We need a left hand for our home humanoid, complete with its forearm down to the elbow: a five-finger robot hand with 25 driven axes, three of them at the wrist. It has to do housework among people. It carries 9 kg by a bag or bucket handle with the arm hanging, for as long as a walk through the house takes, and holds the same weight level on its fingertips for a second or two. A fingertip should press with 40 N for a moment, and the hand should close from flat to a fist in half a second. Fingertips and palm must feel pressure, where it acts, and sideways drag. The joints should give way when somebody gets in between.

It can be up to 550 mm from elbow face to fingertip, with a forearm inside 120 x 110 mm, so that it goes into a shirt sleeve. Fingers stay under 22 mm thick, to get through a mug's handle; the thumb may be thicker. We've budgeted 2.5 kg for all of it. The arm's side is fixed: a 45 h6 spigot, six M4 threads and a 4 mm dowel hole on a 56 mm circle, and one M12 hybrid connector, Y-coded. That brings 36 V, about 200 W continuous, CAN FD, and enable lines that must stop every drive without software. It will do the washing-up, so IP68.

We'll build 5,000 left hands a year, and as many right ones later. It's a premium product, so ability comes before cost, but it has to stay buildable. We're a robot maker. We can pay for moulds and dies at that number, but final assembly is people at benches with hand tools. A broken finger must come off the palm as a unit.

The designer's answer:

**What nine kilograms asks of each joint**

Shared by four fingers, 9 kg is 22 N each. There are two cases.

With the arm hanging, a 20 mm handle lies in the crook of the fingers, against an 8.4 mm pad. Its lever about the middle joint is 8.4 + 10 = 18.4 mm, so each finger needs 0.41 N m without end.

Held level on the fingertips, the longest finger has 52 + 35 + 15 = 102 mm from knuckle to pad. That asks 2.25 N m at the knuckle, 1.10 at the middle joint and 0.33 at the end joint. The levers of all four fingers about the wrist add up to 725 mm, so the wrist needs 16 N m. Motors sized to hold this pose without end would be far too heavy, so it is a peak load.

**Where twenty-five motors can go**

Each finger has four axes, the thumb five and the palm one; the wrist has three. Motors at the joints would be simplest, but a gear motor that is strong enough is 22 mm across, as thick as a finger may be. So all motors sit in the forearm and pull tendons.

All but the roll motor stand on both sides of a 26 x 48 mm chassis, most of them in rows 23 mm apart, with their winches inside it. The two wrist motors set the width: 26 + 2 x 34 = 94 mm.

A return spring in each joint would save half the tendons, but every grip would then fight its spring. Each motor instead drives a loop of two tendons. One winds on a drum and the other on a spool, coupled by dogs so that the preload can be set. The hand has 44 tendons of 1 mm UHMWPE braid, which break at 1,700 N; the strongest hand motor pulls 0.037 x 49 x 0.85 / 0.003 = 514 N.

Two planetary stages give 49:1. A further stage would add torque, but the joints would yield less and move slower.

**Two motors for both motions of a knuckle**

With one motor for flexion and one for spread, flexion would peak at 0.03 x 49 x 0.85 x 0.92 x 4.7 / 3 = 1.8 N m, short of 2.25. So each motor pulls one ear of the finger's first link. Together they bend it, against each other they spread it, and both work in either motion. That gives 0.96 N m without end and up to 3.6, which the controller limits to 2.6.

The middle joints of the three long fingers get longer motors: 0.52 N m rated, 1.3 peak. The little finger's gives 0.34 rated. The fingers' end joints give 0.18 and 0.69.

The joints swing slowly under high pull, so they run in PTFE-lined bushes, good for 140 MPa. All motors of a finger at their peak would pull about 1,760 N, or 147 MPa on the knuckle's two 3 x 2 mm bushes. The controller therefore limits a digit's summed pull to 1,200 N, which is 100 MPa.

**Getting past a moving wrist**

Bare tendons across the wrist would move the fingers whenever it bends. They run instead in wound steel conduits through the middle of a hollow gimbal. A hardened steel block at the end of the chassis takes the conduits' thrust.

Two 32 mm motors work the wrist as a differential too. Four 1.2 mm tendons pull on 15 mm arms: 2 x 0.055 x 49 x 0.85 x 0.92 x 15 / 4.5 = 14 N m in flexion, and 22 at peak. Sideways the arm changes along the travel, and at its shortest 11.7 N m are left.

**Rolling without twisting**

A roll joint at the wrist would twist 44 conduits. I put it at the elbow, so the whole forearm turns on a crossed roller bearing and its motor winds itself round a fixed pulley. Besides its own two cords, only the arm's wires cross the joint. A straight run up the axis would put 92 degrees of twist into the 19 mm of wire between connector and deck. A loose coil of about one and a half turns and 97 mm bends instead: its mean radius goes from 11.6 to 8.4 mm between the stops.

**Metal where it is thin, and tools that pay**

Finger links have rails 1.7 mm wide, so they are 17-4PH stainless steel. At 5,000 hands, with five knuckle blocks and yokes in each, metal injection moulding pays. It asks for draft, and for bores that are cored and then reamed in line.

Palm frame, gimbal, wrist yoke, deck and roll housing have room for thicker walls, so they are die-cast in A380, mostly with 2 degrees of draft. The chassis is one section all along: an extrusion with two channels, then milled. Elbow hub and roll pulley are round, with exact seats, and are turned in 7075.

Covers are PC-ABS and pads silicone. Their open ends lean 3 degrees or more, where the mould's halves shut on each other.

**Touch, wires and water**

Small magnets in the silicone move over two three-axis Hall cells in each fingertip and in the palm, which senses drag as well as pressure. Leads run under the covers, clipped to each link, with slack behind each joint.

Sealing 22 moving axes one by one would add friction everywhere. The fingers run wet, in stainless steel, with varnished boards and gel-filled plugs. Only the motor bay is closed, by O-rings, seam gaskets, a shaft seal and a silicone sheet round the conduits. Those stand still, which makes them easy to seal against. Inside them, only grease keeps water from following the tendons.

**Stringing and service**

The roll joint comes first, then chassis, winches, motors and wrist yoke. Each digit is strung on the bench before its pads and covers go on. The tendons are led down and hitched through windows in the chassis' edges; the two driver boards then cover these. Skin, covers and sleeve come last.

A digit is held by two screws from the back of the hand. It comes off with its tendons, but these must first be unhitched in the forearm.

**Check against the brief**

- 25 driven axes: met in number. The third wrist axis, the roll, sits at the elbow; the buyer has yet to accept that.
- 9 kg hanging: met with a 20 mm handle, while the motors keep their ratings. The four middle joints hold (3 x 0.52 + 0.34) / 0.0184 = 103 N, against 88; the little finger carries less than its quarter. How warm the closed bay gets on a long walk is to be tested. 
- 9 kg level on the fingertips: met on torque, for about two seconds. It takes about twice the fingers' ratings. The load's centre lies 16.5 mm to the side of the roll axis, which asks 1.5 N m of the 2.07 rated there.
- 40 N at a fingertip: missed. A straight middle finger gives 2.6 / 0.102 = 25 N. It takes a bent finger, with the contact within 17 mm of the end joint. Straight, it would ask 40 x 0.102 = 4.1 N m at the knuckle and 40 x 0.05 = 2 at the middle joint, where the controller allows 2.6 and 1.3. Question to the buyer, before moulds and dies are ordered: are 40 N with a bent finger enough? If not, these limits, the motors and the knuckle's bushes have to be worked out anew.
- Fist in half a second: to be tested. The end joint's drum has most to wind, 335 degrees at 857 degrees a second, so 0.39 s, which leaves 0.11 s for speeding up and braking.
- Touch: missed in most of the palm, which feels only through an 8.8 x 13.2 mm opening and needs more cells; in the fingertips, to be tested.
- Joints that yield: to be tested.
- Size: met without brakes, with 480 mm, a forearm of 104 x 95 mm, and fingers about 19 mm thick. Behind the wrist motors, brakes have (120 - 104) / 2 = 8 mm on each side.
- Mass: missed. The motors alone are 1.34 kg, and I estimate about 2.9 kg in all, to be weighed. Brakes will add to it, and I see no cheap cure. The buyer has to say how much more than 2.5 kg the arm can bear, before the brakes are chosen.
- Elbow face: met with a 45 mm spigot, and six M4 threads and a 4 mm dowel hole on 56 mm; the spigot's h6 is not in the model yet.
- Supply: met, as two boards at 2.8 A and 36 V draw 202 W. They take more for seconds. CAN FD is wired to both boards, its speed still to be proved.
- Stop: met for the drives, as the enable lines go straight to the motor bridges. Missed for the load: there are no brakes, so a stop also drops it. That can hurt somebody, so before release every motor that bears the load needs a brake that springs shut when enable opens, and slips just above that load so that a caught hand can be pulled free. Its size, mass and room in the forearm have to be worked out, and the heat of its coil, which holds it open in the closed bay.
- IP68: to be tested, for the motor bay and for the wet boards. If water passes the conduits' grease, the tendons need seals. Dishwater may also corrode the painted aluminium round its stainless pins, which needs a test.
- Finger as a unit: met, with palm and forearm opened.
- Cost: not costed.
- Assembly by hand: to be tried, with 50 tendons to hitch, wrist and roll included.
- Right hands: not drawn yet.

The tendons' life is the main open question. In a closed fist with more than about 10 degrees of spread, a knuckle tendon bends sharply over the cheek's edge. The rounding there must turn further, or the controller limit that spread; then it needs a life test before release.

design.py (build123d, millimetres) builds the pieces and their assembly, and ends with product, the parts list, where each made piece names the folder of its shop programs. Its other words: bodies: what moves as one, the first standing still; joins: how the copies of a body hold; joints: a tree, each at 0 in the pose drawn; stops: copies that meet at the end of a range; couples: gears, screws, belts and cables; cables: drawn only; order: each copy with the way it comes from, and how far; show: about six seconds of the product at work; stands: false if it is held, hung or bolted down; mounted: what a wall, door or bench holds; slings: cloth or cord fast to two bodies; bends: pressed aside as the other moves; part_of: the larger machine; yearly: how many are made in a year; spec: the ratings, loads, sizes and flows of such a product; drives: what moves each axis; tools: tool points with their payload; harnesses: wires and cables with their ends, holds and runs, cut to length. Part 1 of 5:

FILE: design.py
"""Left five-finger tendon hand of a home humanoid, with its wrist and forearm: 25 driven axes."""
import math
from collections import defaultdict, namedtuple
from functools import cache

from build123d import *


SIDES = (1, -1)
DRAFT, DIE_DRAFT = 1, 2  # degrees: in moulds, and in casting dies
SHUT_OFF, END_LEAN = 4, 3  # degrees where cavity and core shut on each other: at long rims, and at slits and the open ends of covers
LEAD_IN = 0.3  # chamfer at the mouth of every reamed bore
PRESS, SEAT = 0.02, 0.01  # bores are reamed this much under size: for pins and bushes, and for the roll bearing
RUN = 0.04  # play of a fitted bush on its journal
PITCH = {1.6: 0.35, 2: 0.4, 2.5: 0.45, 3: 0.5, 4: 0.7}  # ISO 261 coarse threads

# ---------------------------------------------------------------- axes
Z_DEVIATION, Z_FLEXION = 254, 273  # wrist axes
Z_CUFF = 287  # the palm's pieces are measured from here
Finger = namedtuple("Finger", "x z proximal middle yaw spread mcp pip dip")
FINGERS = {
    "index": Finger(-18, 76, 42, 35, 0, -3, 5, 11, 6),
    "middle": Finger(5, 81, 52, 35, 0, -0.5, 4, 13, 20),
    "ring": Finger(28, 79, 45, 33, 0, 3, 5, 14, 6),
    "little": Finger(51, 72, 35, 24, -4, 6, 4, 6, 16),
}
CMC = (-31.5, 0, 7)  # where the thumb's two base axes cross
CMC_LEAN = 15  # of the opposition axis, toward the middle knuckle
THUMB_OPPOSED, THUMB_ABDUCTED, THUMB_MCP = 19, 46, 21
THUMB_METACARPAL, THUMB_PROXIMAL = 47, 38
THUMB_RAKE = 16  # the straight thumb's tip leans back by this
CUP, CUP_LEAN = (22, 0, 22), -25  # the palm's oblique axis
PAYLOAD = 9  # kg
RANGE = {  # from the straight hand
    "roll": (-92, 92), "deviation": (-25, 25), "flexion": (-50, 60), "cup": (0, 40),
    "spread": (-20, 20), "mcp": (-15, 90), "pip": (0, 105), "dip": (0, 80),
    "opposition": (-30, 100), "abduction": (38, 98), "tilt": (-15, 15), "thumb mcp": (0, 60), "ip": (0, 80),
}

# ---------------------------------------------------------------- outside of the digits
# A link runs along Z from its own pivot; X is the pivot's axis and -Y the palm side.
# Rows are (z, half width, depth from the seam).
HALF = 9  # half a finger's width
PAD_DEPTH, BACK_DEPTH = 8.4, 9.6
PAD_END, PAD_BEVEL = 5.6, 5  # a pad falls to this depth over this length, so that the joint can close
PAD_FACET, PAD_NOTCH = 7.5, (7, 1.5)  # length of the flat facets at a middle joint; diameter and depth of the notch over its barrel
KNUCKLE_GAP, DIP_GAP = 6.7, 3.8  # bare metal above the knuckle's axis, and below the end joint's
LIP_ROOM = 5.5  # radius of the hollow under a fingertip's lip, which folds in as the joint closes
COVER_GAP, COVER_WALL = 0.5, 1.3
TIP_PAD = [(0.7, 8.9, 7.1), (4, 9, 8.3), (8, 9.1, 9.3), (13, 9.1, 9.7), (18, 8.3, 8.8), (22, 6.9, 6.9), (25, 5.2, 4.4), (26.4, 3.7, 2)]
TIP_BACK = [(0, 8.8, 8.8), (6, 9.1, 8.5), (12, 9.1, 7.4)]
NAIL = [(11, 9.1, 7), (14, 9, 6.4), (18, 8.3, 5.5), (22, 7, 4.4), (25, 5.5, 3.4), (27, 3.8, 2.5), (28, 2, 1.5)]
NAIL_ROOT = 11.5
LITTLE_PAD = [(0.7, 8.9, 7.1), (4, 8.95, 8.1), (8, 9, 8.8), (12, 8.8, 9), (17, 7.8, 8), (21, 6.3, 6.2), (23.5, 4.8, 4.1), (24.8, 3.4, 2)]
LITTLE_NAIL = [(11, 8.9, 7), (14, 8.5, 6.2), (17, 7.8, 5.3), (21, 6.4, 4.2), (23.5, 5, 3.3), (25.4, 3.4, 2.4), (26.4, 1.8, 1.5)]
THUMB_PAD = [(3.6, 8.4, 6.8), (6, 8.9, 8.9), (9, 9.2, 10.7), (15, 9.4, 10.6), (22, 9.3, 9.4), (26, 9.1, 6.8), (28.5, 8.9, 5.2)]
THUMB_BACK = [(-2, 9, 15.8), (6, 9.3, 17.1), (13, 9.4, 17.4), (22, 9.3, 16), (30, 9.1, 13.1), (38, 8.9, 11)]
THUMB_RIDGE = [(17, 5, 12), (21, 6.4, 14.6), (27, 6.8, 15), (38, 6.8, 13.5)]
THUMB_TIP_PAD = [(4, 8.4, 6.8), (7, 9, 8.9), (11, 9.4, 10.6), (20, 9.2, 11.4), (28, 7.4, 8.4), (31.5, 5.6, 5.6), (33.2, 3.6, 2.8)]
THUMB_TIP_BACK = [(0, 8.9, 11), (6, 9.2, 9.6), (12, 9.4, 8.3), (19, 9.2, 6.9), (28, 7.4, 4), (32, 5.2, 2.6), (34, 2.4, 1.4)]
THUMB_TIP_RIDGE = [(0, 6.8, 13.8), (6, 6.6, 11.8), (14, 6, 8.8), (21, 4.4, 4.6)]
THUMB_HEEL = 13  # slope of its cover's lower edge
PAD_SLIT = 1.6
DIAMOND, THUMB_BOSS, BOSS_OUT = (2.9, 4.4), 4.6, 8.75  # bosses round the idler axles, in the seam: half diagonals, diameter, face
TAB_Z, TAB_SEAT, TAB = 12.5, 7.8, [(0, 5), (3.4, 1.5)]  # screwed tab of a proximal cover, and a quarter of its outline

# ---------------------------------------------------------------- inside of the digits
TENDON, WRIST_TENDON = 1, 1.2  # coated, heat-stretched braid of creep-free UHMWPE (DM20) that breaks at 1700 and 2400 N
CONDUIT, WRIST_CONDUIT, FERRULE = 1.6, 2, (2.5, 2)  # close-wound stainless flat wire, 0.18 thick, on a greased PTFE liner of 0.08; the fitting on its end
Bearing = namedtuple("Bearing", "bore outside width")
# The joints swing slowly under the tendons' whole pull, so they run in PTFE-lined bushes (ISO 3547), good for 140 MPa
BUSH, DIP_BEARING, PIP_BEARING, BASE_BEARING = Bearing(3, 4.5, 2), Bearing(3, 4.5, 3), Bearing(4, 5.5, 3), Bearing(8, 10, 3.5)
FLANGED, BUSH_FLANGE = Bearing(8, 10, 4.5), Bearing(8, 15, 1)  # the two parts of a flanged bush
ROLL_BEARING, ROLL_SEAL = Bearing(25, 41, 8), Bearing(30, 37, 4)
PIP_BARREL, DIP_BARREL, DIP_WAIST = 11.5, 10, 7.4  # across ears and caps, and across the end joint's smooth middle
EAR_IN, EAR_CONE, EAR_OUT = 4.2, 6.4, 7.2
CAP_HIGH, CAP_BOSS, RING_WIDE, RING_DEEP = 1.8, 0.25, 0.7, 0.3
RAIL_IN, RAIL_OUT, RAIL_DEEP = 5.2, 6.9, 2.5  # side rails of a link
LIP_NOTCH = [(-1.5, 0), (-1.5, -6.6), (-3, -8.6), (-3, 0)]  # (y, z) in a middle link's rails, for the lip of the closed fingertip
BAR, BAR_DEEP, GUIDE_R = 2.6, 1.5, 2.45  # cross bars, and the radius of those that guide tendons
MCP_BAR, PIP_BAR, END_BAR = (7.3, 11.4), (6.1, 8.8), (-7.2, -10.7)  # near and far side of the guide bars, from the nearest joint
CLIP_GAP, LINK_GAP, CLIP_Y, CLIP_HIGH = 1.4, 2, 3.2, 5  # clips for the leads, on the backs of the frames
CLIPS = {"proximal": (0, 9), "middle": (0, 7.45), "metacarpal": (-3.8, 23), "palm": (4, 0.5)}  # (x, z)
TONGUE = 2  # half width of the neck behind a hub
EYE, LANE = 1.2, 0.55  # a tendon's hole, and half the width that a tendon takes on a drum
AIR = 0.4  # between a cover and what turns in it
ARM = {"dip": 3.2, "pip": 4.5, "mcp": 4.7, "spread": 6.25, "base": 7.5, "wrist": 15, "roll": 18}  # pitch radii of the pulleys
NECK_X, PIP_NECK = 3.1, 3.8  # necks of a middle joint's barrel
KNUCKLE_SHEAVE, BARREL_SHEAVE, SHEAVE_PLAY = Bearing(4.3, 5.6, 1.05), Bearing(5.5, 8.5, 1.9), 0.1  # loose sheaves under the tendons that pass a joint
BARREL_GROOVE = (2 * PIP_NECK, 2 * LANE)  # root diameter and width
LINK_POST, LINK_POST_X = 3.3, {"middle": -4.1, "thumb": -3.4}  # for the screw of a cover without tabs
POST_BACK, POST_TOP = {"middle": 7.2, "thumb": 8.8}, {"middle": 5.2, "thumb": 9}  # its place from the outer joint, and its height
AXLE, AXLE_LONG, IDLER_BORE, IDLER_D, IDLER_ROOT = 3, 18, 3.2, 6, 4.9  # idlers
IDLER_SHARE, THUMB_IDLER = 0.61, 17.6  # where the axle stands along a proximal link
ROOM_HALF, CHANNEL_DEEP = 5.8, 4.1  # tendon room under covers and pads
PADDLE_HALF, PADDLE_DEEP = 6, 1.3  # core of a fingertip
Tip = namedtuple("Tip", "bearing barrel root end")
FINGER_TIP, THUMB_TIP = Tip(DIP_BEARING, DIP_BARREL, 5.6, 22), Tip(PIP_BEARING, PIP_BARREL, 7, 26)
BLOCK_HALF, BLOCK_BODY, BLOCK_FOOT, BLOCK_TOP, BLOCK_WALL = 5.05, 2.78, 3.2, 5.8, 1.4  # knuckle block: half widths, heights below and above its axes, rear wall
PASS_X, PASS_Y, PASS_R = (3.4, 4.5), 3.4, (KNUCKLE_SHEAVE.outside + TENDON) / 2  # where the tendons of the outer joints pass it
MCP_X, MCP_EAR_D, MCP_EAR_WIDE = ARM["spread"], 10.8, 2.26  # the ears of a proximal link are its pulleys
CHEEK_DEEP, CHEEK_CUT = 5, 2.1  # on a finger they rise as flat cheeks; where the bevel of a cheek's inner edge begins
# A spread digit bends its tendons sideways over crowned edges, each given by its radius and angle
RIM_CROWN = (1.4, 42)  # on the ears' inner rims, which the passing tendons cross aslant; the block's lower edges have this radius too
GROOVE_CROWN = (2.5, 28)  # inside the ears' outer flanges
LUG_FRONT, LUG_REAR, LUG_R, LUG_FLARE = -4.4, 6.4, 3.4, 8  # inner faces of the knuckle yoke; its front lug widens toward the foot
FOOT_TOP, FOOT_SEAT, FOOT_HALF = -8.5, -11.5, 7.7
FOOT_BEVEL = (0.9, 3)  # off its rear corners, which clears the back cover
BEAM_DEEP, BEAM_HIGH, KEY_HIGH = 2.5, 6, 0.8  # the beam that a yoke straddles with key and tang
TANG_HALF, TANG_THICK, TANG_LONG, TANG_SCREWS = 2.5, 4, 10, (2.7, 7.6)  # the yoke's tang, screwed to the back of the beam's stem
FLARE = 2.5  # radius over which a tendon leaves its hole, in its own diameters
FOOT_SOCKET, FOOT_TURN = 1, (25, 52)  # depth of the conduits' sockets; angles of the flares for the knuckle's own tendons and for those that pass
CONDUIT_TURN = 24  # the same angle in the conduit block
MOUTH = (FLARE * TENDON, 16)  # the radius at a drilled hole, and the angle through which it turns
DOME = [(-4.4, 4.6, 11.4), (-2.2, 4.9, 13), (0.8, 5.5, 14.8), (3, 5.6, 14.4), (5.4, 5.3, 12.6)]  # rows of the hood on the back of the thumb's knuckle
DOME_SEAT, DOME_WALL, DOME_BOSS, DOME_BORE = LUG_REAR + BUSH.width + 0.1, 0.8, 4.6, 3.7  # the touch lead passes under it

# ---------------------------------------------------------------- outside of the palm
# Each section runs from a point (x, z) on the thumb's edge to one on the little finger's edge.
PALM_SECTIONS = [
    (-36, -7, 12, -40), (-41.8, -1, 14, -36), (-49.4, 7, 16, -32), (-55.4, 15, 18, -28.5), (-61, 23, 20, -25),
    (-66, 31, 22, -21), (-70, 39, 24, -17.5), (-69.5, 46, 26.5, -13), (-63, 50.5, 29, -9), (-55, 50, 32, -3.5),
    (-48.5, 48.8, 35.6, 3), (-43, 48.8, 39.6, 10), (-39.5, 52, 44, 18), (-36.5, 57, 49.3, 28), (-34, 62, 55, 40),
    (-31.3, 67, 60, 51.5), (-29.3, 71, 63.3, 62), (-28, 75, 64, 70), (-27.5, 79, 63.6, 77), (-27.5, 83, 63, 83),
]
PALM_MIDDLE = [(-70, -11.5), (-54, -8), (-32, -0.5), (0, 0), (30, -4.2), (64, -6)]  # (x, y) of the widest line
PALM_FRONT = [(-7, 20.5), (4, 19.6), (14, 19), (28, 15), (42, 12), (54, 12), (64, 13), (83, 13)]  # (z, depth) between the mounds
PALM_BACK = [(-7, 21), (15, 20.5), (45, 19), (65, 16.5), (83, 13)]
BACK_FALL = [(-70, 23), (-55, 14), (-35, 4), (-15, 1), (10, 0), (35, 0.8), (64, 3)]  # (x, drop)
MOUNDS = [  # ridges, each from one (x, z, reach, height) to another
    ((-13, 17, 24, 8), (-52, 39, 20, 8)),  # ball of the thumb
    ((-47, 17, 15, 2), (-62, 41, 19, 5.5)),  # over the thumb's metacarpal
    ((29, 24, 19, 7), (51, 52, 10, 4)),  # heel of the hand
    ((-4, 35, 14, 2.5), (-21, 56, 12, 2.5)),  # below the index finger
]
PALM_EDGE = [(-6, 19), (8, 28), (40, 13)]  # (z, width over which the palm rounds off to its edges)
BACK_EDGE = [(10, 16), (64, 7)]  # (z, the same for the back)
KNUCKLE_DEPTH, KNUCKLE_ROLL = 9.6, 10  # the skin rolls in to this depth over this height
PALM_WALL, PALM_BOTTOM = 1.8, -3.3
SKIN_RIM = [(-34, 70), (-27, 72), (-19, 73), (-12, 72), (-3, 75), (5, 77), (11, 76.5), (17, 75), (22, 76), (28, 76.5), (35, 73), (42, 72), (48, 72), (55, 67.5), (66, 66)]
BACK_RIM = [(-34, 73), (-18, 78), (5, 82), (28, 80.3), (51, 73.5), (66, 73)]
SKIN_SLITS = [(-18.5, 69), (4, 72), (23, 71.5), (44.5, 65.5)]  # lower ends
SKIN_SLIT = 3  # wide at the root of the mould's drafted blades, so 2.2 in the skin
THUMB_SEAM = 4  # behind the metacarpal's axis
CREASE = [(-14, 16), (-7, 10), (-1, 10.5), (8, 9.3), (19, 12.2), (33, 13.8), (45, 17)]  # (z along the metacarpal, depth) of the crease at that seam, which lets the cover pass the wrist
CREASE_FLANKS, CREASE_ROUND = [(-80, 80), (-12, 15), (-4, 8.5), (THUMB_SEAM, 0), (9, -0.2), (16, -5)], 2  # (y, further depth)
THUMB_HEM = -7.2  # the cover's heel, along the metacarpal
HEEL_FILL = [(-11, 7.2), (-8.3, 7.2), (-8.1, 9), (-5, 10), (-5, 13), (-11, 13)]  # (x, y): it fills the corner of that heel behind the crease, so that the core can leave
THUMB_MOUTH = [(26, 0.4), (7, -2.8), (0, -2.8), (-5.6, -1.2), (-9, -3.9), (-11, 14), (26, 14)]  # (y, z) about the thumb's knuckle
SKIN_PLAY, COVER_PLAY = 0.8, 2.4  # across the knuckle's caps
BOOT, BOOT_WALL, BOOT_HIGH = (7.9, -6.8), 1.4, 11  # the skin's collar round that knuckle: half width and front of its room
BACK_SEAM_Y, BACK_SEAM_X = -3, -23

# ---------------------------------------------------------------- inside of the palm
WEB_DEEP, RIB_DEEP, RIB_WIDE, STEM_FRONT = 1.5, 6, 3, 4.5
RIBS = [[(-15, 0), (-9.8, 42), (-12.6, 53.5), (-18, 56.5), (-18, 62.5)], [(15, 0), (2, 39), (5, 55), (5, 67.5)], [(4.8, 31), (21, 42), (28, 54), (28, 65.5)]]  # from the wrist to each knuckle
RIB_ROOTS = [4.2, 4.2, RIB_WIDE]  # their widths where they begin: two thicken toward the wrist
INDEX_GUSSET = [(-16, 54.5), (-10.8, 51.5), (-10.8, 60), (-16, 60)]  # ties the index knuckle's beam to its cranked rib, under the conduits
WEB = [(-17.5, -2), (25.5, -2), (24.8, 4.5), (17.5, 7), (7, 33), (21, 39.5), (35, 54), (35, 66), (18, 67.5), (13, 68), (-2, 68), (-10, 63.5), (-25, 63), (-25, 58.5), (-12, 55), (-12.5, 44), (-17.5, 22)]
GATE_FOOT = (11, 42)  # the foot through which the palm plate is injected; its scar lies in a hole of the web
WEB_HOLES = [(16.5, 58.4, 5.6), (0, 10, 14), (-3.5, 26, 9), (-4, 48, 6), (*GATE_FOOT, 2.4)]  # (x, z, diameter)
PLATE, PLATE_WALL = [(-7, -2.2), (27, -2.2), (29, 40), (33.5, 59), (33, 67), (10, 68.5), (-24.5, 62.5), (-24.5, 51.5), (-10.5, 41.5)], 1.5  # under the skin, where it grips
PLATE_SCREWS, PLATE_FEET = [(-5, 55.5), (22.3, 1.6)], [GATE_FOOT, (-5, 41.5), (16.5, 64.5)]
STUD_D, BARB_D, BARB_LONG, STUD_FOOT = 2.6, 3.7, 1.4, 4.2  # the skin's studs, whose barbs are pressed through the plate and both metacarpals
PLATE_STUDS = [(-18.5, 56.5, 10.4), (27.5, 63, 8.6), (-1, 44, 9.2), (1, 8, 18), (21, 21, 17.4)]  # (x, z, depth of the barb's seat)
THUMB_STUDS = [(-1, 13), (-1, 27.2), (1, 27.2)]  # (side, z) on the metacarpal's rails
TAPPING, TAPPING_LONG, TAPPING_PILOT, TAPPING_BOSS = 2.2, 9.5, 1.7, 4.8  # screws for plastics
BASE_LUG = 15.8  # across the pulleys and bearing lugs of thumb base and palm axis
THUMB_LUGS, SHAFT_PULLEY, SHAFT_CHEEK = (24, 31.7), (13, 16), 0.8  # along the opposition axis
SHAFT_HEAD, SHAFT_COLLAR, SHAFT_STUD, SHAFT_WASHER = 13, (10.4, 1), 6.5, Bearing(4.3, 12, 1)
ABDUCTION_SEAT = (4.6, 3.7)  # conduit holes in the shaft's pulley
ABDUCTION_BEND = 5  # radius on which these conduits turn down onto it, under the shaft's bush
ABDUCTION_LOOPS = [([(-15, 13, 27), (-26, 14.5, 32)], 0), ([(-15, 14.5, 16.5), (-17.5, 14.5, 24.5)], -45)]  # their slack behind the frame, and the way from which each arrives
CUP_HUB_HALF, CUP_HUB_D = 6.5, 12.6
CUP_ARM = [(27, 19.5), (42.5, 25), (54.5, 48.5), (54.5, 50.2), (44.7, 50.2), (34, 34), (22, 26.5)]
CUP_HEAD = [(-4.8, -0.34), (-3.4, -2.5), (3.4, -2.5), (4.8, 0.34), (3.4, 2.5), (-3.4, 2.5)]
CUP_EYE, CUP_STUD = (10.5, 0), (37.5, 28.5, 2.7)
SEAT_Y, RIB_HOLE, RIB_SEAT = 4.3, 3.7, {1: 17.4, -1: 15.7}  # height and length of the tendon holes through the ribs, and how far the conduits stop from their axes
CONDUIT_LIFT, HOLLOW_LIFT, HOLLOW_Z = 9, 7.2, 38  # the fingers' conduits pass this far from the frame's middle, and lower under the palm's hollow
THUMB_RAIL, THUMB_GROOVE = (6.1, 7.8), 5.5  # its rails lie outside the plane of its tendons
THUMB_BAR, THUMB_POST = (17, 24), 11  # the metacarpal's middle bar, whose post carries its cover
POST_D, WELL_FLOOR = 5.4, 1.2
COVER_POSTS = [(-6.5, 61, 12.5), (16.5, 65, 12), (15, 5.5, 15)]  # (x, z, height)
PALM_BOARD, PALM_BOARD_AT, PALM_BOARD_HOLES = (42, 26, 1), (9, 10, 39), [(-14, 1), (8, 1)]
PALM_SOCKETS = {"index": -16, "middle": -8, "palm": 0, "ring": 8, "little": 16}  # along the board's upper edge
TOUCH_BOARD, TOUCH_CELLS, TOUCH_PINS = (8, 13, 0.8), (4, -0.4), -4.9  # Hall cells and wire holes along the board
PALM_TOUCH = (16.5, -4.5, 53)
MAGNET_D, MAGNET_HIGH, CELL_ROOM = 2, 1, 2.7

# ---------------------------------------------------------------- wrist
WRIST_EAR, WRIST_EAR_D, WRIST_EYE_Z = (14, 19), 32.4, 1  # the palm's two pulleys
GIMBAL_HALF, GIMBAL_DEEP, GIMBAL_WINDOW = 17, 2.4, (14, 22)
GIMBAL_EAR, GIMBAL_BOSS, GIMBAL_BAR, GIMBAL_BAR_DEEP = (5.2, 12.9), 13, (8, 14.9), 4
GIMBAL_HAUNCH = 6  # half the ring's depth between the palm's pulleys, where it joins ears and bosses
WRIST_PIN = 14  # length of the gimbal's four pins
WRIST_SHEAVE, SHEAVE_R, SHEAVE_PIN = Bearing(4.1, 9.4, 2.4), 4, (4, 10, 6, 1)  # the pin's diameter and length, then its head's
SHEAVE_GROOVE = (2 * SHEAVE_R - WRIST_TENDON, WRIST_TENDON + 0.2)  # root diameter and width
WRIST_LANE, UPPER_SHEAVE_X, LOWER_SHEAVE_Z = (6.4, 16.2), 13, 237
YOKE_LUG_IN, YOKE_LUG_D, YOKE_POST = 25, 17, (7.1, 14.3)
Z_YOKE, YOKE_FLOOR, YOKE_HIGH, YOKE_D = 222, (3.3, 5.8), 12, 70  # from the end of the chassis
CONDUIT_BLOCK, STAGGER, TENDON_WINDOW = (23.6, 37, 2.5), 0.95, (20.8, 34.8)
WIPER, WIPER_GRIP = 1, 0.85  # its holes are this share of their conduits
DRAIN, DRAIN_Z = 2.5, 230.5

# ---------------------------------------------------------------- forearm
# Flat brushless motors, 12, 16 and 17 long, behind two planetary stages. Torques are in N m at the rotor; the peak is the controller's current limit, for two seconds
Motor = namedtuple("Motor", "name d long pilot ears screw socket rated peak grams")
SHORT = Motor("Finger motor", 22, 26, 8, 13.3, 2, 4, 0.008, 0.03, 44)
LONG = Motor("Long finger motor", 22, 30, 8, 13.3, 2, 4, 0.012, 0.037, 53)
LARGE = Motor("Wrist motor", 32, 34, 14, 19.5, 2.5, 6, 0.055, 0.086, 130)
SUPPLY, TORQUE_PER_AMP, BOARD_AMPS = 36, 0.043, 2.8  # volts, N m an ampere, and what a driver board draws without end
GEAR, MOTOR_RPM = 49, 7000
GEAR_YIELD, LINE_YIELD, PASS_YIELD = 0.85, 0.92, 0.75  # of the stages, of rollers and conduit, and of each joint that a tendon passes
MOST = {"knuckle": 2.6, "pip": 1.3, "dip": 0.7, "base": 3.5}  # N m, to which the controller limits these joints; it holds the summed pull of a digit's tendons to 1200 N
MOTOR_FLANGE, PILOT_HIGH, SOCKET_DEEP, SHANK_FLAT = 2.3, 0.6, 6, 0.5
OUTPUT_GRAMS = 1  # the share of a motor's mass that its output socket has
# A winch is a drum and a spool between two bushes; its lengths run from the motor's face, and room ends at the far bush
Winch = namedtuple("Winch", "name radius cord flange grooves wide cheek room shank near far journal washer")
FINGER_WINCH = Winch("Finger", 3, TENDON, 3.9, (5.05, 8.45), 2.1, 0.6, 11, SHORT.socket, Bearing(5, SHORT.pilot, 2), Bearing(3, 4.5, 4), 1.9, Bearing(3.2, 7.5, 0.1))
ROLL_WINCH = FINGER_WINCH._replace(name="Roll", radius=4, flange=5.3, grooves=(6.65, 11.45), wide=3.1, room=14.5, journal=3.5)
WRIST_WINCH = Winch("Wrist", 4.5, WRIST_TENDON, 5.8, (7, 19), 4.2, 0.8, 23, LARGE.socket, Bearing(10, LARGE.pilot, 2), Bearing(5, 8, 3), 2.9, Bearing(5.2, 11, 0.15))
STRANDS = (4.8, 8.7)  # from a hand motor's face to its two tendons
DOGS, DOG_HIGH, DOG_LONG, HORN = 24, 0.3, 1.4, 2.6
DRUM_CORE = 2.6  # through the thick wrist drum, so that its binder gets out
WAVE_PRESS = 0.2  # a wave washer is this much higher when it is free
CHASSIS, CHANNEL, WALL = (26, 48), (8, 36), 3  # two channels, with a web between them
Z_DECK, DECK_THICK = 35, 3.5
COLUMN, ROWS = 11.5, [47, *(116 + 23 * k for k in range(5))]
WRIST_MOTOR_Z, WRIST_ROD_Z = {1: 88.5, -1: 75}, {1: 106.5, -1: 93.5}
ROD, WRIST_ROD, ROD_RISE, LANES = 3, 4, 14.5, [1.1 + 1.45 * k for k in range(5)]  # each row's tendons rise in a lane of their own
LAST_LANE = 14  # the top row's outer tendons keep clear of the wrist's
ROLLER, LOW_LANE, LOW_RODS = Bearing(IDLER_BORE, IDLER_D, 3.5), 6.25, (98.5, 110.5)  # the lowest row's pass outside the wrist's drums first
WINDOW_FLOOR, WINDOW_R, BRIDGE = 15.5, 5, 8  # windows in both edges, through which the drums are strung
WIRE_WAY, WIRE_WAY_Z = 7, (54, 68)  # half width of the arm harness's way up the axis, and where it turns outward
DECK_SCREW, YOKE_SCREW, LEG, LEG_D = (5.5, 21), (4, 21), (17, 27), 8
ROLL_MOTOR_X, DECK_BEAM = 32.5, (4, 8.5)
DECK = [(39, 5), (36, 17), (22, 31.5), (-21.5, 31.5)]  # one half of its outline
LINK_HOLE, LINK_BORE, LINK_GROMMET = (18, -21.5), 5, Bearing(2.1, 5.5, 2.5)  # for the palm's lead
SPIGOT, SPIGOT_HIGH, FLANGE, FLANGE_TOP, FLANGE_CIRCLE = 45, 3, 66, 8, 56  # elbow face
SOCKET_THREAD, SOCKET_RECESS, SOCKET_SEAT, SOCKET_TAIL = 16, 22, 10, 6  # M16 x 1.5 panel thread of an M12 connector
COUPLING_ROOM = (36, 4.5)  # diameter and depth of the recess for its coupling nut
STOP_PIN, STOP_R, STOP_SLOT, STOP_DEEP = (3, 6), 24.5, 3.6, 2.2  # the roll joint's stop
ROLL_PROUD = 0.15  # the roll bearing stands this far out of both seats, so that clamp and pulley press on its rings
Z_ROLL, ROLL_PULLEY, PULLEY_CIRCLE, PULLEY_BORE = 12.5, (22.3, 30.8), 20.5, 13
PULLEY_RIM, PULLEY_FOOT, PULLEY_FLANGE, PULLEY_CUP, ROLL_CORD_Z = 19.4, 14.4, 0.8, (15, 24), (27.7, 25.2)  # the cup's radius and floor
# The arm harness crosses the roll joint as a loose coil, which rises from a clamp in the pulley's cup to a tie on the deck
LOOP_WIRES, LOOP_ROOM = 3.6, 32  # across its bundle, and across the deck's window
LOOP_ENDS = [(8.8, 135, PULLEY_CUP[1] + LOOP_WIRES / 2), (10, 705, Z_DECK - DECK_THICK / 2)]  # (radius, turn, z) of clamp and tie
SADDLE, SADDLE_LONG, SADDLE_WALL = 3.3, 4, 0.8  # the clamp's arch, which squeezes the bundle onto the cup's floor
SADDLE_FOOT, SADDLE_PLAY, SADDLE_SCREW = (7, 1.5), 0.15, (12.8, 1.6, 4)  # its foot's length and thickness, its play to the cup's wall; its screw's place, size and length
TIE_STRAP, TIE_HEAD = (2.5, 1), (5, 4.7, 3.6)  # of a stock cable tie
TIE_BAR, TIE_SLOT, WINDOW_DRAFT = 1.5, (2.8, 4.4), 3 * DIE_DRAFT  # the deck's bar and slot for it, at the underside
Z_BAY, HOUSING_D, HOUSING_FLOOR, HOUSING_WALL, HOUSING_BOSS = 8.5, 88, 2.2, 2.6, 53
CLAMP_D, CLAMP_BORE, CLAMP_THICK, CLAMP_CIRCLE, CLAMP_HOLE = 54, 37, 1.5, 47, 2.8
CORD, GROOVE_WIDE, GROOVE_DEEP = 1.5, 2, 1.1  # O-rings, squeezed by a fifth
O_RINGS = {"Housing O-ring": 85.5, "Yoke O-ring": 67.5}  # bores
SEAL_Z, COVER_SCREW_Z, COVER_SCREW_TURN = (17.5, 227.3), (13.5, 231), 40
DRIVER_BOARD, DRIVER_Z, DRIVER_LIFT = (43, 183, 1.6), 38.5, 2
DRIVER_SCREWS, DRIVER_SLOT = (42, 82, 127.5, 173.5, 218), (-3, 66.5, 14, 9)  # the slot's place and size
DRIVER_PEG, PEG_D = (-10.5, 54.7), 3  # the hole for the supply socket's peg, on the board
DRIVER_SOCKETS = [(side, z) for z in (50, *ROWS[1:]) for side in SIDES] + [(1, 91)]  # J1 to J13; the last is a wrist motor's
BAY = [(8.5, 44.1, 44.1, 2), (22, 44.1, 44.1, 2), (35, 45, 39, 2.6), (46, 49, 39, 2.6), (105, 49, 39, 2.6), (116, 46.5, 37, 3.2), (127, 45.5, 35.1, 3.3),
       (150, 42.2, 35.1, 3.3), (212, 42.2, 35.1, 3.3), (218, 41, 35.1, 2.9), (225.3, 35.1, 35.1, 2), (235.6, 35.1, 35.1, 2)]  # (z, half width, half depth, fullness)
BAY_WALL, BAY_CROWN, SEAM_GAP, GASKET, GASKET_WIDE = 1.6, 0.15, 1, 1.2, 2.2
SEAM_WIDE, SEAM_THICK, SEAM_BOSS, SEAM_SCREW, SEAM_SCREWS = 6.9, 3, 8, 4.5, range(42, 210, 40)  # the covers' flanges, from the inside of the wall

# ---------------------------------------------------------------- sleeve
CLOTH, SLEEVE_HEM = 0.8, 3
# Rows as for the bay
SLEEVE = [(SLEEVE_HEM, 44.2, 44.2, 2), (8.5, 46.1, 46.3, 2), (22, 47.3, 46.5, 2.1), (46, 51.3, 46.5, 2.45), (105, 51.3, 46.2, 2.45), (150, 48.4, 44.6, 2.6), (212, 44.6, 42.2, 2.9),
          (219, 43.8, 41.5, 2.8), (232, 40.6, 39, 2.25), (246, 38, 35.8, 2), (262, 38.3, 30.8, 2.1), (276, 38.8, 23.5, 2.7), (294, 38.8, 23.5, 2.7)]
SLEEVE_LEVELS = [SLEEVE_HEM, 6, 10, 16, 24, 34, 46, *range(62, 207, 18), 218, 230, 241, 251, 260, 267, 273, 278, 283, 288]  # sections of its loft
SLEEVE_TOP, CUFF_Z, CUFF_SLANT = 281.5, 278, (3, 0, 0)  # the ribbed band is folded over the sleeve's edge; its lower edge lies in one plane
CUFF_CREST = [(0, 286.6), (25, 290.5), (45, 294.5), (70, 296), (100, 295), (130, 290), (158, 283.5), (185, 283.2), (205, 283.5), (240, 285.8), (270, 286.3), (300, 285.5), (330, 284.8), (360, 286.6)]  # (turn, z): it rises behind the hand
CUFF_RIBS, CUFF_RIB = 96, 0.3


# ================================================================ circuit boards
def card_outline(size, inset=0.0, corner=1.0):
    """Corners of a board about its middle."""
    x, y = size[0] / 2 - inset, size[1] / 2 - inset
    return [(x, corner - y), (x, y - corner), (x - corner, y), (corner - x, y), (-x, y - corner), (-x, corner - y), (corner - x, -y), (x - corner, -y)]


def driver_outline(inset=0.0):
    return [(x, y + DRIVER_BOARD[1] / 2) for x, y in card_outline(DRIVER_BOARD, inset, 1.5)]


def driver_slot(grow=0.0):
    """The arm harness comes out of the chassis through it."""
    x, z, *size = DRIVER_SLOT
    return [(x + u, z - DRIVER_Z + v) for u, v in card_outline(size, -grow, 2)]


def card(outline, thick, holes=(), slot=None):
    with BuildPart() as board:
        with BuildSketch():
            Polygon(*outline, align=None)
            if slot:
                Polygon(*slot, align=None, mode=Mode.SUBTRACT)
            for x, y, d in holes:
                with Locations((x, y)):
                    Circle(d / 2, mode=Mode.SUBTRACT)
        extrude(amount=thick)
    return board.part


def make_driver_board():
    return card(driver_outline(), DRIVER_BOARD[2], [*((0, z - DRIVER_Z, 2.7) for z in DRIVER_SCREWS), (*DRIVER_PEG, PEG_D)], driver_slot())


def make_palm_board():
    return card(card_outline(PALM_BOARD), PALM_BOARD[2], [(-x, y, 2.2) for x, y in PALM_BOARD_HOLES])


def make_touch_board():
    return card(card_outline(TOUCH_BOARD), TOUCH_BOARD[2])


# ================================================================ features that many pieces share
def tan(degrees):
    return math.tan(math.radians(degrees))


def polar(r, degrees):
    return r * math.cos(math.radians(degrees)), r * math.sin(math.radians(degrees))


def mix(a, b, t):
    return [u + (v - u) * t for u, v in zip(a, b)]


def spot(frame, *point):
    """A point of a piece, in the frame in which the piece is placed."""
    return tuple((frame * Pos(*point)).position)


def way(frame, *direction):
    return tuple(Vector(spot(frame, *direction)) - frame.position)


def blend(rows, at, keys=None):
    """The row at a place on a smooth curve through rows, which never overshoots them."""
    keys = keys or [r[0] for r in rows]
    at = min(max(at, keys[0]), keys[-1])
    rates = [[(v - u) / (q - p) for u, v in zip(a, b)] for a, b, p, q in zip(rows, rows[1:], keys, keys[1:])]
    slopes = [rates[0], *([2 * p * q / (p + q) if p * q > 0 else 0 for p, q in zip(a, b)] for a, b in zip(rates, rates[1:])), rates[-1]]
    k = max(i for i in range(len(rates)) if keys[i] <= at)
    h = keys[k + 1] - keys[k]
    t = (at - keys[k]) / h
    return [(1 + 2 * t) * (1 - t) ** 2 * a + t * (1 - t) ** 2 * h * p + t * t * (3 - 2 * t) * b + t * t * (t - 1) * h * q
            for a, b, p, q in zip(rows[k], rows[k + 1], slopes[k], slopes[k + 1])]


def even(rows, count):
    """Rows at even steps along the outline."""
    run = [0]
    for a, b in zip(rows, rows[1:]):
        run.append(run[-1] + math.dist(a[:3], b[:3]))
    return [blend(rows, run[-1] * k / (count - 1), run) for k in range(count)]


def closed_curve(points):
    return Edge.make_spline(points, periodic=True, parameters=list(range(len(points) + 1)))


def along_x(z=0.0, side=1):
    """A frame whose Z is the pivot axis at that height."""
    return Location(Plane((0, 0, z), x_dir=(0, 1, 0), z_dir=(side, 0, 0)))


def along_y(x=0.0, z=0.0, side=1):
    return Location(Plane((x, 0, z), x_dir=(0, 0, 1), z_dir=(0, side, 0)))


def spun(profile, frame=Location()):
    """A profile of (radius, height) revolved about the frame's Z."""
    with BuildPart() as body:
        with BuildSketch(Plane(frame * Rot(X=90))) as section:
            Polygon(*profile, align=None)
        revolve(section.sketch, Axis(frame.position, way(frame, 0, 0, 1)))
    return body.part


def turned(half, frame):
    """A profile that is the same on both sides of the frame's origin."""
    return spun([(r, -z) for r, z in half[::-1]] + half, frame)


def peg(d, start, end, frame=Location(), draft=0.0):
    """A round peg that narrows toward its end."""
    return spun([(0, start), (d / 2, start), (d / 2 - abs(end - start) * tan(draft), end), (0, end)], frame)


def groove(rim, pitch, at, cord):
    """Profile points of a tendon's groove."""
    return [(rim, at - 0.7 * cord), (pitch - cord / 2, at - 0.4 * cord), (pitch - cord / 2, at + 0.4 * cord), (rim, at + 0.7 * cord)]


def disc(d, start, end, frame, pitch=None, at=0.0, draft=DRAFT):
    """A disc whose faces lean by the draft; with a pitch radius it is a pulley."""
    lean = d / 2 * tan(1.5 * draft)
    rim = groove(d / 2, pitch, at, TENDON) if pitch else []
    return spun([(0, start), (d / 2, start + lean), *rim, (d / 2, end - lean), (0, end)], frame)


def prism(plane, outline, amount, radius=0.0, draft=0.0, both=True):
    """An outline with rounded corners, extruded with draft."""
    turning = sum(a[0] * b[1] - a[1] * b[0] for a, b in zip(outline, outline[1:] + outline[:1]))
    with BuildPart() as body:
        with BuildSketch(plane) as section:
            Polygon(*(outline if turning > 0 else outline[::-1]), align=None)
            if radius:
                fillet(section.vertices(), radius)
        extrude(section.sketch, amount, taper=draft)
        if both:
            mirror(about=plane)
    return body.part


def slab(outline, deep, radius=0.0, draft=DRAFT):
    """An outline of (x, z), drafted away from the parting at y = 0."""
    return prism(Plane.XZ, outline, deep, radius, draft)


def oblong(half, start, end, middle=0.0):
    return [(middle - half, start), (middle + half, start), (middle + half, end), (middle - half, end)]


def lug(plane, d, thick, base, height, draft, flare=0.0):
    """A round-headed lug that stands along Z, with its eye at that height; the plane is its middle."""
    x, z = polar(d / 2, flare or 1.5 * draft)
    top, foot = height + d / 2, x + (height + z - base) * tan(flare or 1.5 * draft)
    slim = thick / 2 - (top + 1 - base) * tan(draft)
    with BuildPart() as body:
        with BuildSketch(plane) as face:
            with BuildLine():
                Polyline((x, height + z), (foot, base), (-foot, base), (-x, height + z))
                ThreePointArc((-x, height + z), (0, top), (x, height + z))
            make_face()
        extrude(face.sketch, thick, both=True)
        edge_on = Plane(plane.origin, x_dir=plane.z_dir, z_dir=-plane.x_dir)
        add(prism(edge_on, [(-thick / 2, base), (thick / 2, base), (slim, top + 1), (-slim, top + 1)], d), mode=Mode.INTERSECT)
    return body.part


# how: "core" is cored and then reamed, "ream" is drilled and reamed, "blind" likewise to a floor, "dowel" is reamed H7, "drill" goes through, "guide" likewise and is honed for a sliding tendon, "tap" is blind, "thread" is tapped through
Bore = namedtuple("Bore", "at along d depth how sink", defaults=[0])


def bore_size(bore):
    return bore.d - PRESS if bore.how in ("core", "ream", "blind") else bore.d


def guide_tool(bore):
    """Both mouths are rounded, so that the tendon bends over no edge."""
    (radius, turn), frame = MOUTH, Location(Plane(bore.at, z_dir=bore.along)) * Rot(Z=40)
    near = [(bore.d / 2 + radius - c, polar(radius, turn)[1] - s) for c, s in (polar(radius, t) for t in (turn, turn / 2, 0))]
    far, rim = [(r, bore.depth - z) for r, z in near[::-1]], near[0][0]
    with BuildPart() as hole:
        with BuildSketch(Plane(frame * Rot(X=90))) as section:
            with BuildLine():
                Polyline(far[-1], (rim, bore.depth + 0.3), (0, bore.depth + 0.3), (0, -0.3), (rim, -0.3), near[0])
                ThreePointArc(*near)
                Line(near[-1], far[0])
                ThreePointArc(*far)
            make_face()
        revolve(section.sketch, Axis(bore.at, bore.along))
    return hole.part


def bore_tool(bore):
    if bore.how == "guide":
        return guide_tool(bore)
    r, deep = bore_size(bore) / 2, bore.depth
    mouth = [(0, -0.3), (r, -0.3)]
    if bore.how in ("core", "ream", "blind", "dowel"):
        mouth = [(0, -0.2), (r + LEAD_IN + 0.2, -0.2), (r, LEAD_IN)]
    if bore.sink:
        mouth = [(0, -0.3), (bore.sink / 2 + 0.3, -0.3), (r, bore.sink / 2 - r)]
    end = [(r, deep + 0.2), (0, deep + 0.2)]
    if bore.how == "core":
        end = [(r, deep - LEAD_IN), (r + LEAD_IN + 0.2, deep + 0.2), (0, deep + 0.2)]
    if bore.how == "blind":
        end = [(r, deep), (0, deep + r / tan(59))]
    if bore.how == "tap":
        core, floor = r - PITCH[bore.d] / 2, deep + 2 * PITCH[bore.d]
        end = [(r, deep), (core, deep), (core, floor), (0, floor + core / tan(59))]
    return spun(mouth + end, Location(Plane(bore.at, z_dir=bore.along)) * Rot(Z=40))


def across(z, half, d, how):
    """A bore along X, through a link."""
    return Bore((half, 0, z), (-1, 0, 0), d, 2 * half, how)


def axial(frame, start, end, d, how):
    return Bore(spot(frame, 0, 0, start), way(frame, 0, 0, math.copysign(1, end - start)), d, abs(end - start), how)


def bored(blank, bores):
    with BuildPart() as piece:
        add(blank)
        for bore in bores:
            add(bore_tool(bore), mode=Mode.SUBTRACT)
    return piece.part


def shelled(outside, room):
    """A cover or pad: its outside, less the room that the mould's core forms."""
    with BuildPart() as shell:
        add(outside)
        add(room, mode=Mode.SUBTRACT)
    return shell.part


# ================================================================ frames of the digits: 17-4PH, sintered
def ear(z, side, barrel):
    """One cheek of a fork, which holds a bush: it narrows toward the hub."""
    r = barrel / 2
    waist, full = (DIP_WAIST / 2, EAR_CONE) if barrel == DIP_BARREL else (r - 0.7, EAR_IN + 1.3)
    return spun([(0, EAR_IN), (waist, EAR_IN + 0.12), (r, full), (r, EAR_OUT), (0, EAR_OUT + 0.12)], along_x(z, side))


def hub(bearing, sheaves=False):
    """The middle of a barrel, a drum for the link's own tendons. A middle joint's is ridged, between two necks or the seats of two sheaves;
    an end joint's is smooth, and its tendons lie flush in one narrow groove."""
    boss, end, seat = bearing.bore / 2 + 0.7, EAR_IN - 0.03, (BARREL_SHEAVE.bore - SHEAVE_PLAY) / 2
    if bearing == PIP_BEARING:
        drum, neck = ARM["pip"] - TENDON / 2, PIP_NECK
        half = [(drum, 1.3), (drum + 0.8, 1.5), (drum + 0.8, 2), (seat, 2.1) if sheaves else (neck, 2.3)]
    else:
        neck = DIP_WAIST / 2
        half = [(ARM["dip"] - TENDON / 2, TENDON / 2), (neck, LANE)]
    half += [(seat, end)] if sheaves else [(neck, EAR_IN - 0.3), (boss + 0.1, EAR_IN - 0.2), (boss, end)]
    return turned(half + [(0, end)], along_x())


def rail(side, start, end):
    return slab(oblong((RAIL_OUT - RAIL_IN) / 2, start, end, side * (RAIL_IN + RAIL_OUT) / 2), RAIL_DEEP)


def cross_bar(z, wide=BAR, half=RAIL_IN):
    return slab(oblong(half + 0.5, z - wide / 2, z + wide / 2), BAR_DEEP)


def bar_axis(near, far):
    return near + math.copysign(GUIDE_R, far - near)


def guide_bar(near, far, z=0.0, half=RAIL_IN + 0.5):
    """A round, polished bar, flattened where no tendon touches it. A closing tendon passes behind the bars on both sides of a joint, so it stays wrapped on the joint's sheave."""
    with BuildPart() as bar:
        add(peg(2 * GUIDE_R, -half, half, along_x(z + bar_axis(near, far)) * Rot(Z=90)))
        add(slab(oblong(HALF, z + 2 * near - far, z + far), RAIL_DEEP), mode=Mode.INTERSECT)
    return bar.part


def slotted(neck, half, start, end, x=0.0):
    """A neck with a slot in line with its drum: each tendon ends in a spliced eye, hitched round one cheek of the slot."""
    return shelled(neck, slab(oblong(half, start, end, x), HALF, draft=0))


def crowned(reach, face, frame, crown, long=0.0):
    """A bar along the frame's Z whose end is crowned toward its rim: round, or else a wall of that length."""
    radius, turn = crown
    rim = [(reach - polar(radius, turn)[1] + s, face + radius - c) for c, s in (polar(radius, t) for t in (0, turn / 2, turn))]
    with BuildPart() as bar:
        with BuildSketch(Plane(frame * Rot(X=90))) as section:
            with BuildLine():
                Polyline(rim[-1], (reach, HALF), (0, HALF), (0, face), rim[0])
                ThreePointArc(*rim)
            make_face()
            if long:
                mirror(about=Plane.YZ)
        if long:
            extrude(section.sketch, long, dir=(0, 0, 1))
        else:
            revolve(section.sketch, Axis(frame.position, way(frame, 0, 0, 1)))
    return bar.part

def groove_mouth(side, deep):
    """What its crown takes off an ear's outer flange, at the pulley's rim and at the edges of a finger's cheek."""
    face, frame = MCP_X + LANE - 0.04, along_x(0, side)
    with BuildPart() as mouth:
        add(slab(oblong(LANE, -HALF, ARM["mcp"] + EYE, side * (MCP_X + LANE)), HALF, draft=-DRAFT / 2))
        add([peg(2 * ARM["mcp"] - TENDON, 0, HALF, frame), crowned(MCP_EAR_D / 2, face, frame, GROOVE_CROWN)], mode=Mode.SUBTRACT)
        add(crowned(deep, face, frame, GROOVE_CROWN, HALF) if deep == CHEEK_DEEP else prism(Plane.YZ, oblong(deep, 0, HALF), HALF), mode=Mode.SUBTRACT)
    return mouth.part


def knuckle_ear(side, deep):
    """A pulley whose flanges rise as a cheek; its groove runs on over the top as the slot for the tendons' eyes."""
    x, half, r, top = side * MCP_X, MCP_EAR_WIDE / 2, MCP_EAR_D / 2, KNUCKLE_GAP - 0.1
    with BuildPart() as cheek:
        add(prism(Plane.YZ.offset(x), oblong(deep, 0, top), MCP_EAR_WIDE))
        if deep > CHEEK_CUT + 1:  # a bevel clears the yoke's front lug
            add(prism(Plane.XY, [(x - side * half, -CHEEK_CUT), (x + side * LANE, -r), (x - side * half, -r)], top, both=False), mode=Mode.SUBTRACT)
        add(crowned(r, MCP_X - half - 0.01, along_x(0, side), RIM_CROWN))
        add(slab(oblong(half, -HALF, top + 0.2, x), HALF, draft=DRAFT / 2), mode=Mode.INTERSECT)
        add(shelled(slab(oblong(LANE - 0.03, -HALF, ARM["mcp"] + EYE, x), HALF, draft=-DRAFT / 2), peg(2 * ARM["mcp"] - TENDON, 0, HALF, along_x(0, side))), mode=Mode.SUBTRACT)
        add(groove_mouth(side, deep), mode=Mode.SUBTRACT)
    return cheek.part


def lead_clip(x, z, jaw=0.9, gap=CLIP_GAP):
    """Two jaws with a slot that grips a lead."""
    with BuildPart() as clip:
        add(prism(Plane.XZ, oblong(gap / 2 + jaw, z - jaw, z + jaw, x), -CLIP_HIGH, 0.3, DRAFT, both=False))
        add(prism(Plane.XZ.offset(gap / 2 - CLIP_Y), oblong(gap / 2, z - 2 * jaw, z + 2 * jaw, x), -CLIP_Y, 0, -DRAFT, both=False), mode=Mode.SUBTRACT)
    return clip.part


def tip_clip(tip):
    return NECK_X - 0.6, tip.root + 1.1


def idler_z(length):
    return THUMB_IDLER if length == THUMB_PROXIMAL else round(IDLER_SHARE * length)


def diamond(z, grow=0.0):
    deep, long = (half * (1 + grow / DIAMOND[0]) for half in DIAMOND)
    return [(deep, z), (0, z + long), (-deep, z), (0, z - long)]


def seam_pair(outline, start, end, radius):
    """An outline of (y, z) on both sides of a link."""
    return [prism(Plane.YZ.offset(side * start), outline, side * (end - start), radius, both=False) for side in SIDES]


def link_post(kind, length):
    """(x, z, height) of the post under a cover's screw."""
    return LINK_POST_X[kind], length - POST_BACK[kind], POST_TOP[kind]


def post(x, z, top):
    return peg(LINK_POST + 2 * top * tan(DRAFT), 0, top, along_y(x, z), DRAFT)


def post_bore(x, z, top):
    return axial(along_y(x, z), top, top - 3.4, 1.6, "tap")


@cache
def proximal_frame(length):
    thumb, axle = length == THUMB_PROXIMAL, idler_z(length)
    with BuildPart() as frame:
        for side in SIDES:
            add([knuckle_ear(side, RAIL_DEEP + 0.1 if thumb else CHEEK_DEEP), rail(side, KNUCKLE_GAP - 0.5, length), ear(length, side, PIP_BARREL)])
        add([guide_bar(*MCP_BAR), guide_bar(*END_BAR, length), lead_clip(*CLIPS["proximal"])])
        if thumb:
            add([*(peg(THUMB_BOSS, RAIL_OUT - 0.3, BOSS_OUT, along_x(axle, side)) for side in SIDES), post(*link_post("thumb", length))])
        else:
            add(seam_pair(diamond(axle), RAIL_OUT - 0.3, BOSS_OUT, 1.2))
    bores = [across(0, EAR_OUT, BUSH.outside, "core"), across(length, EAR_OUT, PIP_BEARING.outside, "core"), across(axle, BOSS_OUT, AXLE, "ream")]
    bores += [post_bore(*link_post("thumb", length))] if thumb else [axial(along_x(TAB_Z, side), RAIL_OUT, RAIL_IN, 1.6, "thread") for side in SIDES]
    return frame.part, bores


@cache
def middle_frame(length):
    screw = link_post("middle", length)
    with BuildPart() as frame:
        add(hub(PIP_BEARING, sheaves=True))
        add(slotted(slab(oblong(TONGUE - 0.1, 0, 8), RAIL_DEEP), 2 * LANE, -1, ARM["pip"] + 0.6))
        add(guide_bar(*PIP_BAR, half=RAIL_OUT - 0.1))
        for side in SIDES:
            add(shelled(rail(side, 7, length), prism(Plane.YZ, [(y, length + z) for y, z in LIP_NOTCH], HALF)))
            add(ear(length, side, DIP_BARREL))
        add([post(*screw), peg(LINK_POST + 2 * screw[2] * tan(DRAFT), 0, BAR_DEEP, along_y(*screw[:2], -1), DRAFT), lead_clip(*CLIPS["middle"])])
        add(seam_pair(diamond(length / 2), RAIL_OUT - 0.3, BOSS_OUT, 1.2))
    return frame.part, [across(0, EAR_IN, PIP_BEARING.bore, "core"), across(length, EAR_OUT, DIP_BEARING.outside, "core"), across(length / 2, BOSS_OUT, AXLE, "ream"), post_bore(*screw)]


def paddle(tip, grow=0.0):
    side = [(PADDLE_HALF + grow, tip.root - grow), (PADDLE_HALF + grow, tip.end - 6), (4.3 + grow, tip.end + grow)]
    return side + [(-x, z) for x, z in side[::-1]]


def touch_frame(tip):
    """Where the touch board lies on a fingertip's core."""
    return Pos(0, -PADDLE_DEEP, tip.end - 1.5 - TOUCH_BOARD[1] / 2) * Rot(X=90)


@cache
def tip_frame(tip):
    wires = spot(touch_frame(tip), 0, TOUCH_PINS, 0)[2]
    eye = (LANE + 0.1, -1, DIP_WAIST / 2 + EYE) if tip == FINGER_TIP else (2 * LANE, -1, ARM["pip"] + 0.6)
    with BuildPart() as frame:
        add(hub(tip.bearing))
        add(slotted(slab(oblong(TONGUE - 0.1, 0, tip.root + 1), GUIDE_R - 0.15), *eye))
        add([slab(paddle(tip), PADDLE_DEEP, 1), lead_clip(*tip_clip(tip))])
        add(slab(oblong(3.4, wires - 1.3, wires + 1.3), RAIL_DEEP, 0.8, 0), mode=Mode.SUBTRACT)  # for the board's wires
    return frame.part, [across(0, EAR_IN, tip.bearing.bore, "core")]


def arched(half, top, front, rear, radius=0.0):
    """A wall with an arched top, drafted away from the parting at z = 0; the radius rounds its lower edges."""
    shoulder, lean = top - 1.4, tan(DRAFT / 2)
    side = [(half - shoulder * lean, shoulder), (half, 0), (half - BLOCK_FOOT * lean, -BLOCK_FOOT)]
    with BuildPart() as wall:
        with BuildSketch(Plane.XZ.offset(-rear)) as face:
            with BuildLine():
                Polyline(*side, *((-x, z) for x, z in side[::-1]))
                ThreePointArc((-side[0][0], shoulder), (0, top), side[0])
            make_face()
            if radius:
                fillet(face.vertices().group_by(Axis.Y)[0], radius)
        extrude(face.sketch, rear - front, dir=(0, -1, 0))
        add(prism(Plane.XY, oblong(HALF, front, rear), HALF, draft=DRAFT / 2), mode=Mode.INTERSECT)
    return wall.part


@cache
def knuckle_block():
    """An arched body that fills the yoke, with a trunnion for two sheaves on each side. Its flanks, its rear wall and the link's ears keep the passing tendons on these."""
    neck, front, rear = (KNUCKLE_SHEAVE.bore - SHEAVE_PLAY) / 2, LUG_FRONT + 0.05, LUG_REAR - 0.05
    with BuildPart() as block:
        add([arched(BLOCK_BODY, BLOCK_TOP - 0.3, front, rear - 1, RIM_CROWN[0]), arched(BLOCK_HALF - 0.1, BLOCK_TOP, rear - BLOCK_WALL, rear)])
        add(turned([(neck, BLOCK_HALF - 0.03), (1, BLOCK_HALF), (0, BLOCK_HALF)], along_x() * Rot(Z=90)))
        add(prism(Plane.YZ, [(front - 1, BLOCK_TOP - 2.6), (front + 2.6, BLOCK_TOP + 1), (front - 1, BLOCK_TOP + 1)], HALF), mode=Mode.SUBTRACT)  # clears the link's guide bar
    return block.part, [across(0, BLOCK_HALF, BUSH.bore, "core"), axial(along_y(), LUG_FRONT, LUG_REAR, BUSH.bore, "ream")]


# Where each motor's tendons pass a knuckle yoke's foot: the one that closes the finger, then the one that opens it.
# Each pair lies crosswise, so that one pays out what the other takes when the finger spreads.
FOOT_HOLES = {kind: [(x, y), (-x, -y)] for kind, x, y in (("spread", -MCP_X, -ARM["mcp"]), ("mcp", MCP_X, -ARM["mcp"]), ("pip", PASS_X[0], PASS_Y), ("dip", -PASS_X[1], PASS_Y))}


def conduit_seat(frame, deep, shoulder, flare, conduit=CONDUIT, cord=TENDON):
    """A socket with a shoulder on which a conduit stops, and a hole for its tendon that flares like a trumpet, through that angle."""
    socket, hole, radius = conduit / 2 + 0.02, cord / 2 + 0.06, FLARE * cord
    throat = deep - polar(radius, flare)[1]
    bell = [(hole + radius - c, throat + s) for c, s in (polar(radius, turn) for turn in (0, flare / 2, flare))]
    with BuildPart() as seat:
        with BuildSketch(Plane(frame * Rot(X=90))) as section:
            with BuildLine():
                Polyline(bell[-1], (0, deep), (0, 0), (socket, 0), (socket, shoulder), (hole, shoulder), bell[0])
                ThreePointArc(*bell)
            make_face()
        revolve(section.sketch, Axis(frame.position, way(frame, 0, 0, 1)))
    return seat.part


def foot_seat(kind, x, y):
    """A conduit's seat in a yoke's foot. The wide flares of the passing tendons end at the front lug."""
    passes = kind in ("pip", "dip")
    with BuildPart() as seat:
        add(conduit_seat(Pos(x, y, FOOT_SEAT), FOOT_TOP - FOOT_SEAT, FOOT_SOCKET, FOOT_TURN[passes]))
        if passes:
            add(prism(Plane.XY.offset(FOOT_TOP), oblong(FOOT_HALF, LUG_FRONT, LUG_REAR), FOOT_SEAT - FOOT_TOP, 0, 0.6 * DRAFT, both=False), mode=Mode.INTERSECT)
    return seat.part


def tang_screws(knuckle):
    """Frames on the axes of a yoke's two screws, whose Z points to the back."""
    return [knuckle * along_y(0, FOOT_SEAT - drop) for drop in TANG_SCREWS]


@cache
def knuckle_yoke():
    """It stays pinned to its digit, which comes off the palm as one spare part with its tendons."""
    front, rear, seat = LUG_FRONT - BUSH.width, LUG_REAR + BUSH.width, Plane.XY.offset(FOOT_SEAT)
    side = [(FOOT_HALF, front - 0.1), (FOOT_HALF, rear - FOOT_BEVEL[1]), (FOOT_HALF - FOOT_BEVEL[0], rear + 0.1)]
    with BuildPart() as yoke:
        add(prism(Plane.XY.offset(FOOT_TOP), side + [(-x, y) for x, y in side[::-1]], FOOT_SEAT - FOOT_TOP, 2, DRAFT, both=False))
        for y, flare in ((front, LUG_FLARE), (LUG_REAR, 0)):
            add(lug(Plane.XZ.offset(-y - BUSH.width / 2), 2 * LUG_R, BUSH.width, FOOT_TOP, 0, 0.6 * DRAFT, flare))
        add(prism(seat, oblong(TANG_HALF, -BEAM_DEEP - 1.4, -BEAM_DEEP - 0.1), -KEY_HIGH, 0.3, DRAFT, both=False))
        add(prism(seat, oblong(TANG_HALF, BEAM_DEEP, BEAM_DEEP + TANG_THICK), -TANG_LONG, 0.4, DRAFT / 2, both=False))
        add(prism(seat, oblong(FOOT_HALF + 1, -1, 1), 0.25, draft=30, both=False), mode=Mode.SUBTRACT)  # clears the beam's parting line
        add([foot_seat(kind, x, y) for kind, pair in FOOT_HOLES.items() for x, y in pair], mode=Mode.SUBTRACT)
    return yoke.part, [axial(along_y(), front, rear, BUSH.outside, "core"), *(axial(screw, BEAM_DEEP + TANG_THICK, BEAM_DEEP, 2.6, "drill") for screw in tang_screws(Location()))]


def pivot_cap(d, bore):
    """A ringed cap; its boss bears on the bush, and the pin's end shows in its middle."""
    r, top = d / 2, CAP_HIGH
    rings = [p for at in (r - 1.2, bore / 2 + 0.95) for p in ((at + RING_WIDE / 2, top), (at + 0.1, top - RING_DEEP), (at - 0.1, top - RING_DEEP), (at - RING_WIDE / 2, top))]
    with BuildPart() as cap:
        add(spun([(0, 0.03), (bore / 2 + 0.7, 0.03), (bore / 2 + 0.8, CAP_BOSS), (r, CAP_BOSS), (r - 0.03, top - 0.4), (r - 0.4, top), *rings, (0, top)]))
    return cap.part, [axial(Location(), 0, top, bore, "ream")]


def dome_shell():
    """A hood that fills the gap behind the thumb's knuckle, and slides under the proximal cover. It stands on a boss, beside which the touch lead passes."""
    inner = [(z + grow, half - DOME_WALL, depth - DOME_WALL) for (z, half, depth), grow in zip(DOME, (-0.3, 0, 0, 0, 0.3))]
    with BuildPart() as outside:
        add(half_body(DOME, 1, DOME_SEAT))
        add(between(DOME[0][0] - 0.1, DOME[-1][0] + 0.1, 1), mode=Mode.INTERSECT)
    return outside.part, shelled(half_body(inner, 1, DOME_SEAT - 0.3), peg(DOME_BOSS + 0.2, DOME_SEAT + 6, DOME_SEAT - 1, along_y(), DRAFT))


def knuckle_dome():
    return shelled(*dome_shell()), [axial(along_y(), DOME_SEAT, DOME_SEAT + DOME_BORE, BUSH.bore, "blind")]


def idler_outside():
    r, root, end = IDLER_D / 2, IDLER_ROOT / 2, RAIL_IN - 0.2
    half = [(root, 0.7), (r, 1.2), (r, 1.8), (root, 2.3), (root, end - 1.1), (r, end - 0.7), (r, end - 0.06), (0, end)]
    return turned(half, along_x())


def make_idler():
    return shelled(idler_outside(), peg(IDLER_BORE, -RAIL_IN, RAIL_IN, along_x()))


def make_ring(bore, outside, width):
    return spun([(bore / 2, 0), (outside / 2, 0), (outside / 2, width), (bore / 2, width)])


def make_knuckle_sheave():
    return make_ring(*KNUCKLE_SHEAVE)


def grooved(size, groove):
    """A sheave with two flanges; groove: its root diameter and its width."""
    bore, rim, middle = (length / 2 for length in size)
    root, half = (length / 2 for length in groove)
    return spun([(bore, 0), (rim, 0), (rim, middle - half), (root, middle - half), (root, middle + half), (rim, middle + half), (rim, 2 * middle), (bore, 2 * middle)])


def make_barrel_sheave():
    return grooved(BARREL_SHEAVE, BARREL_GROOVE)
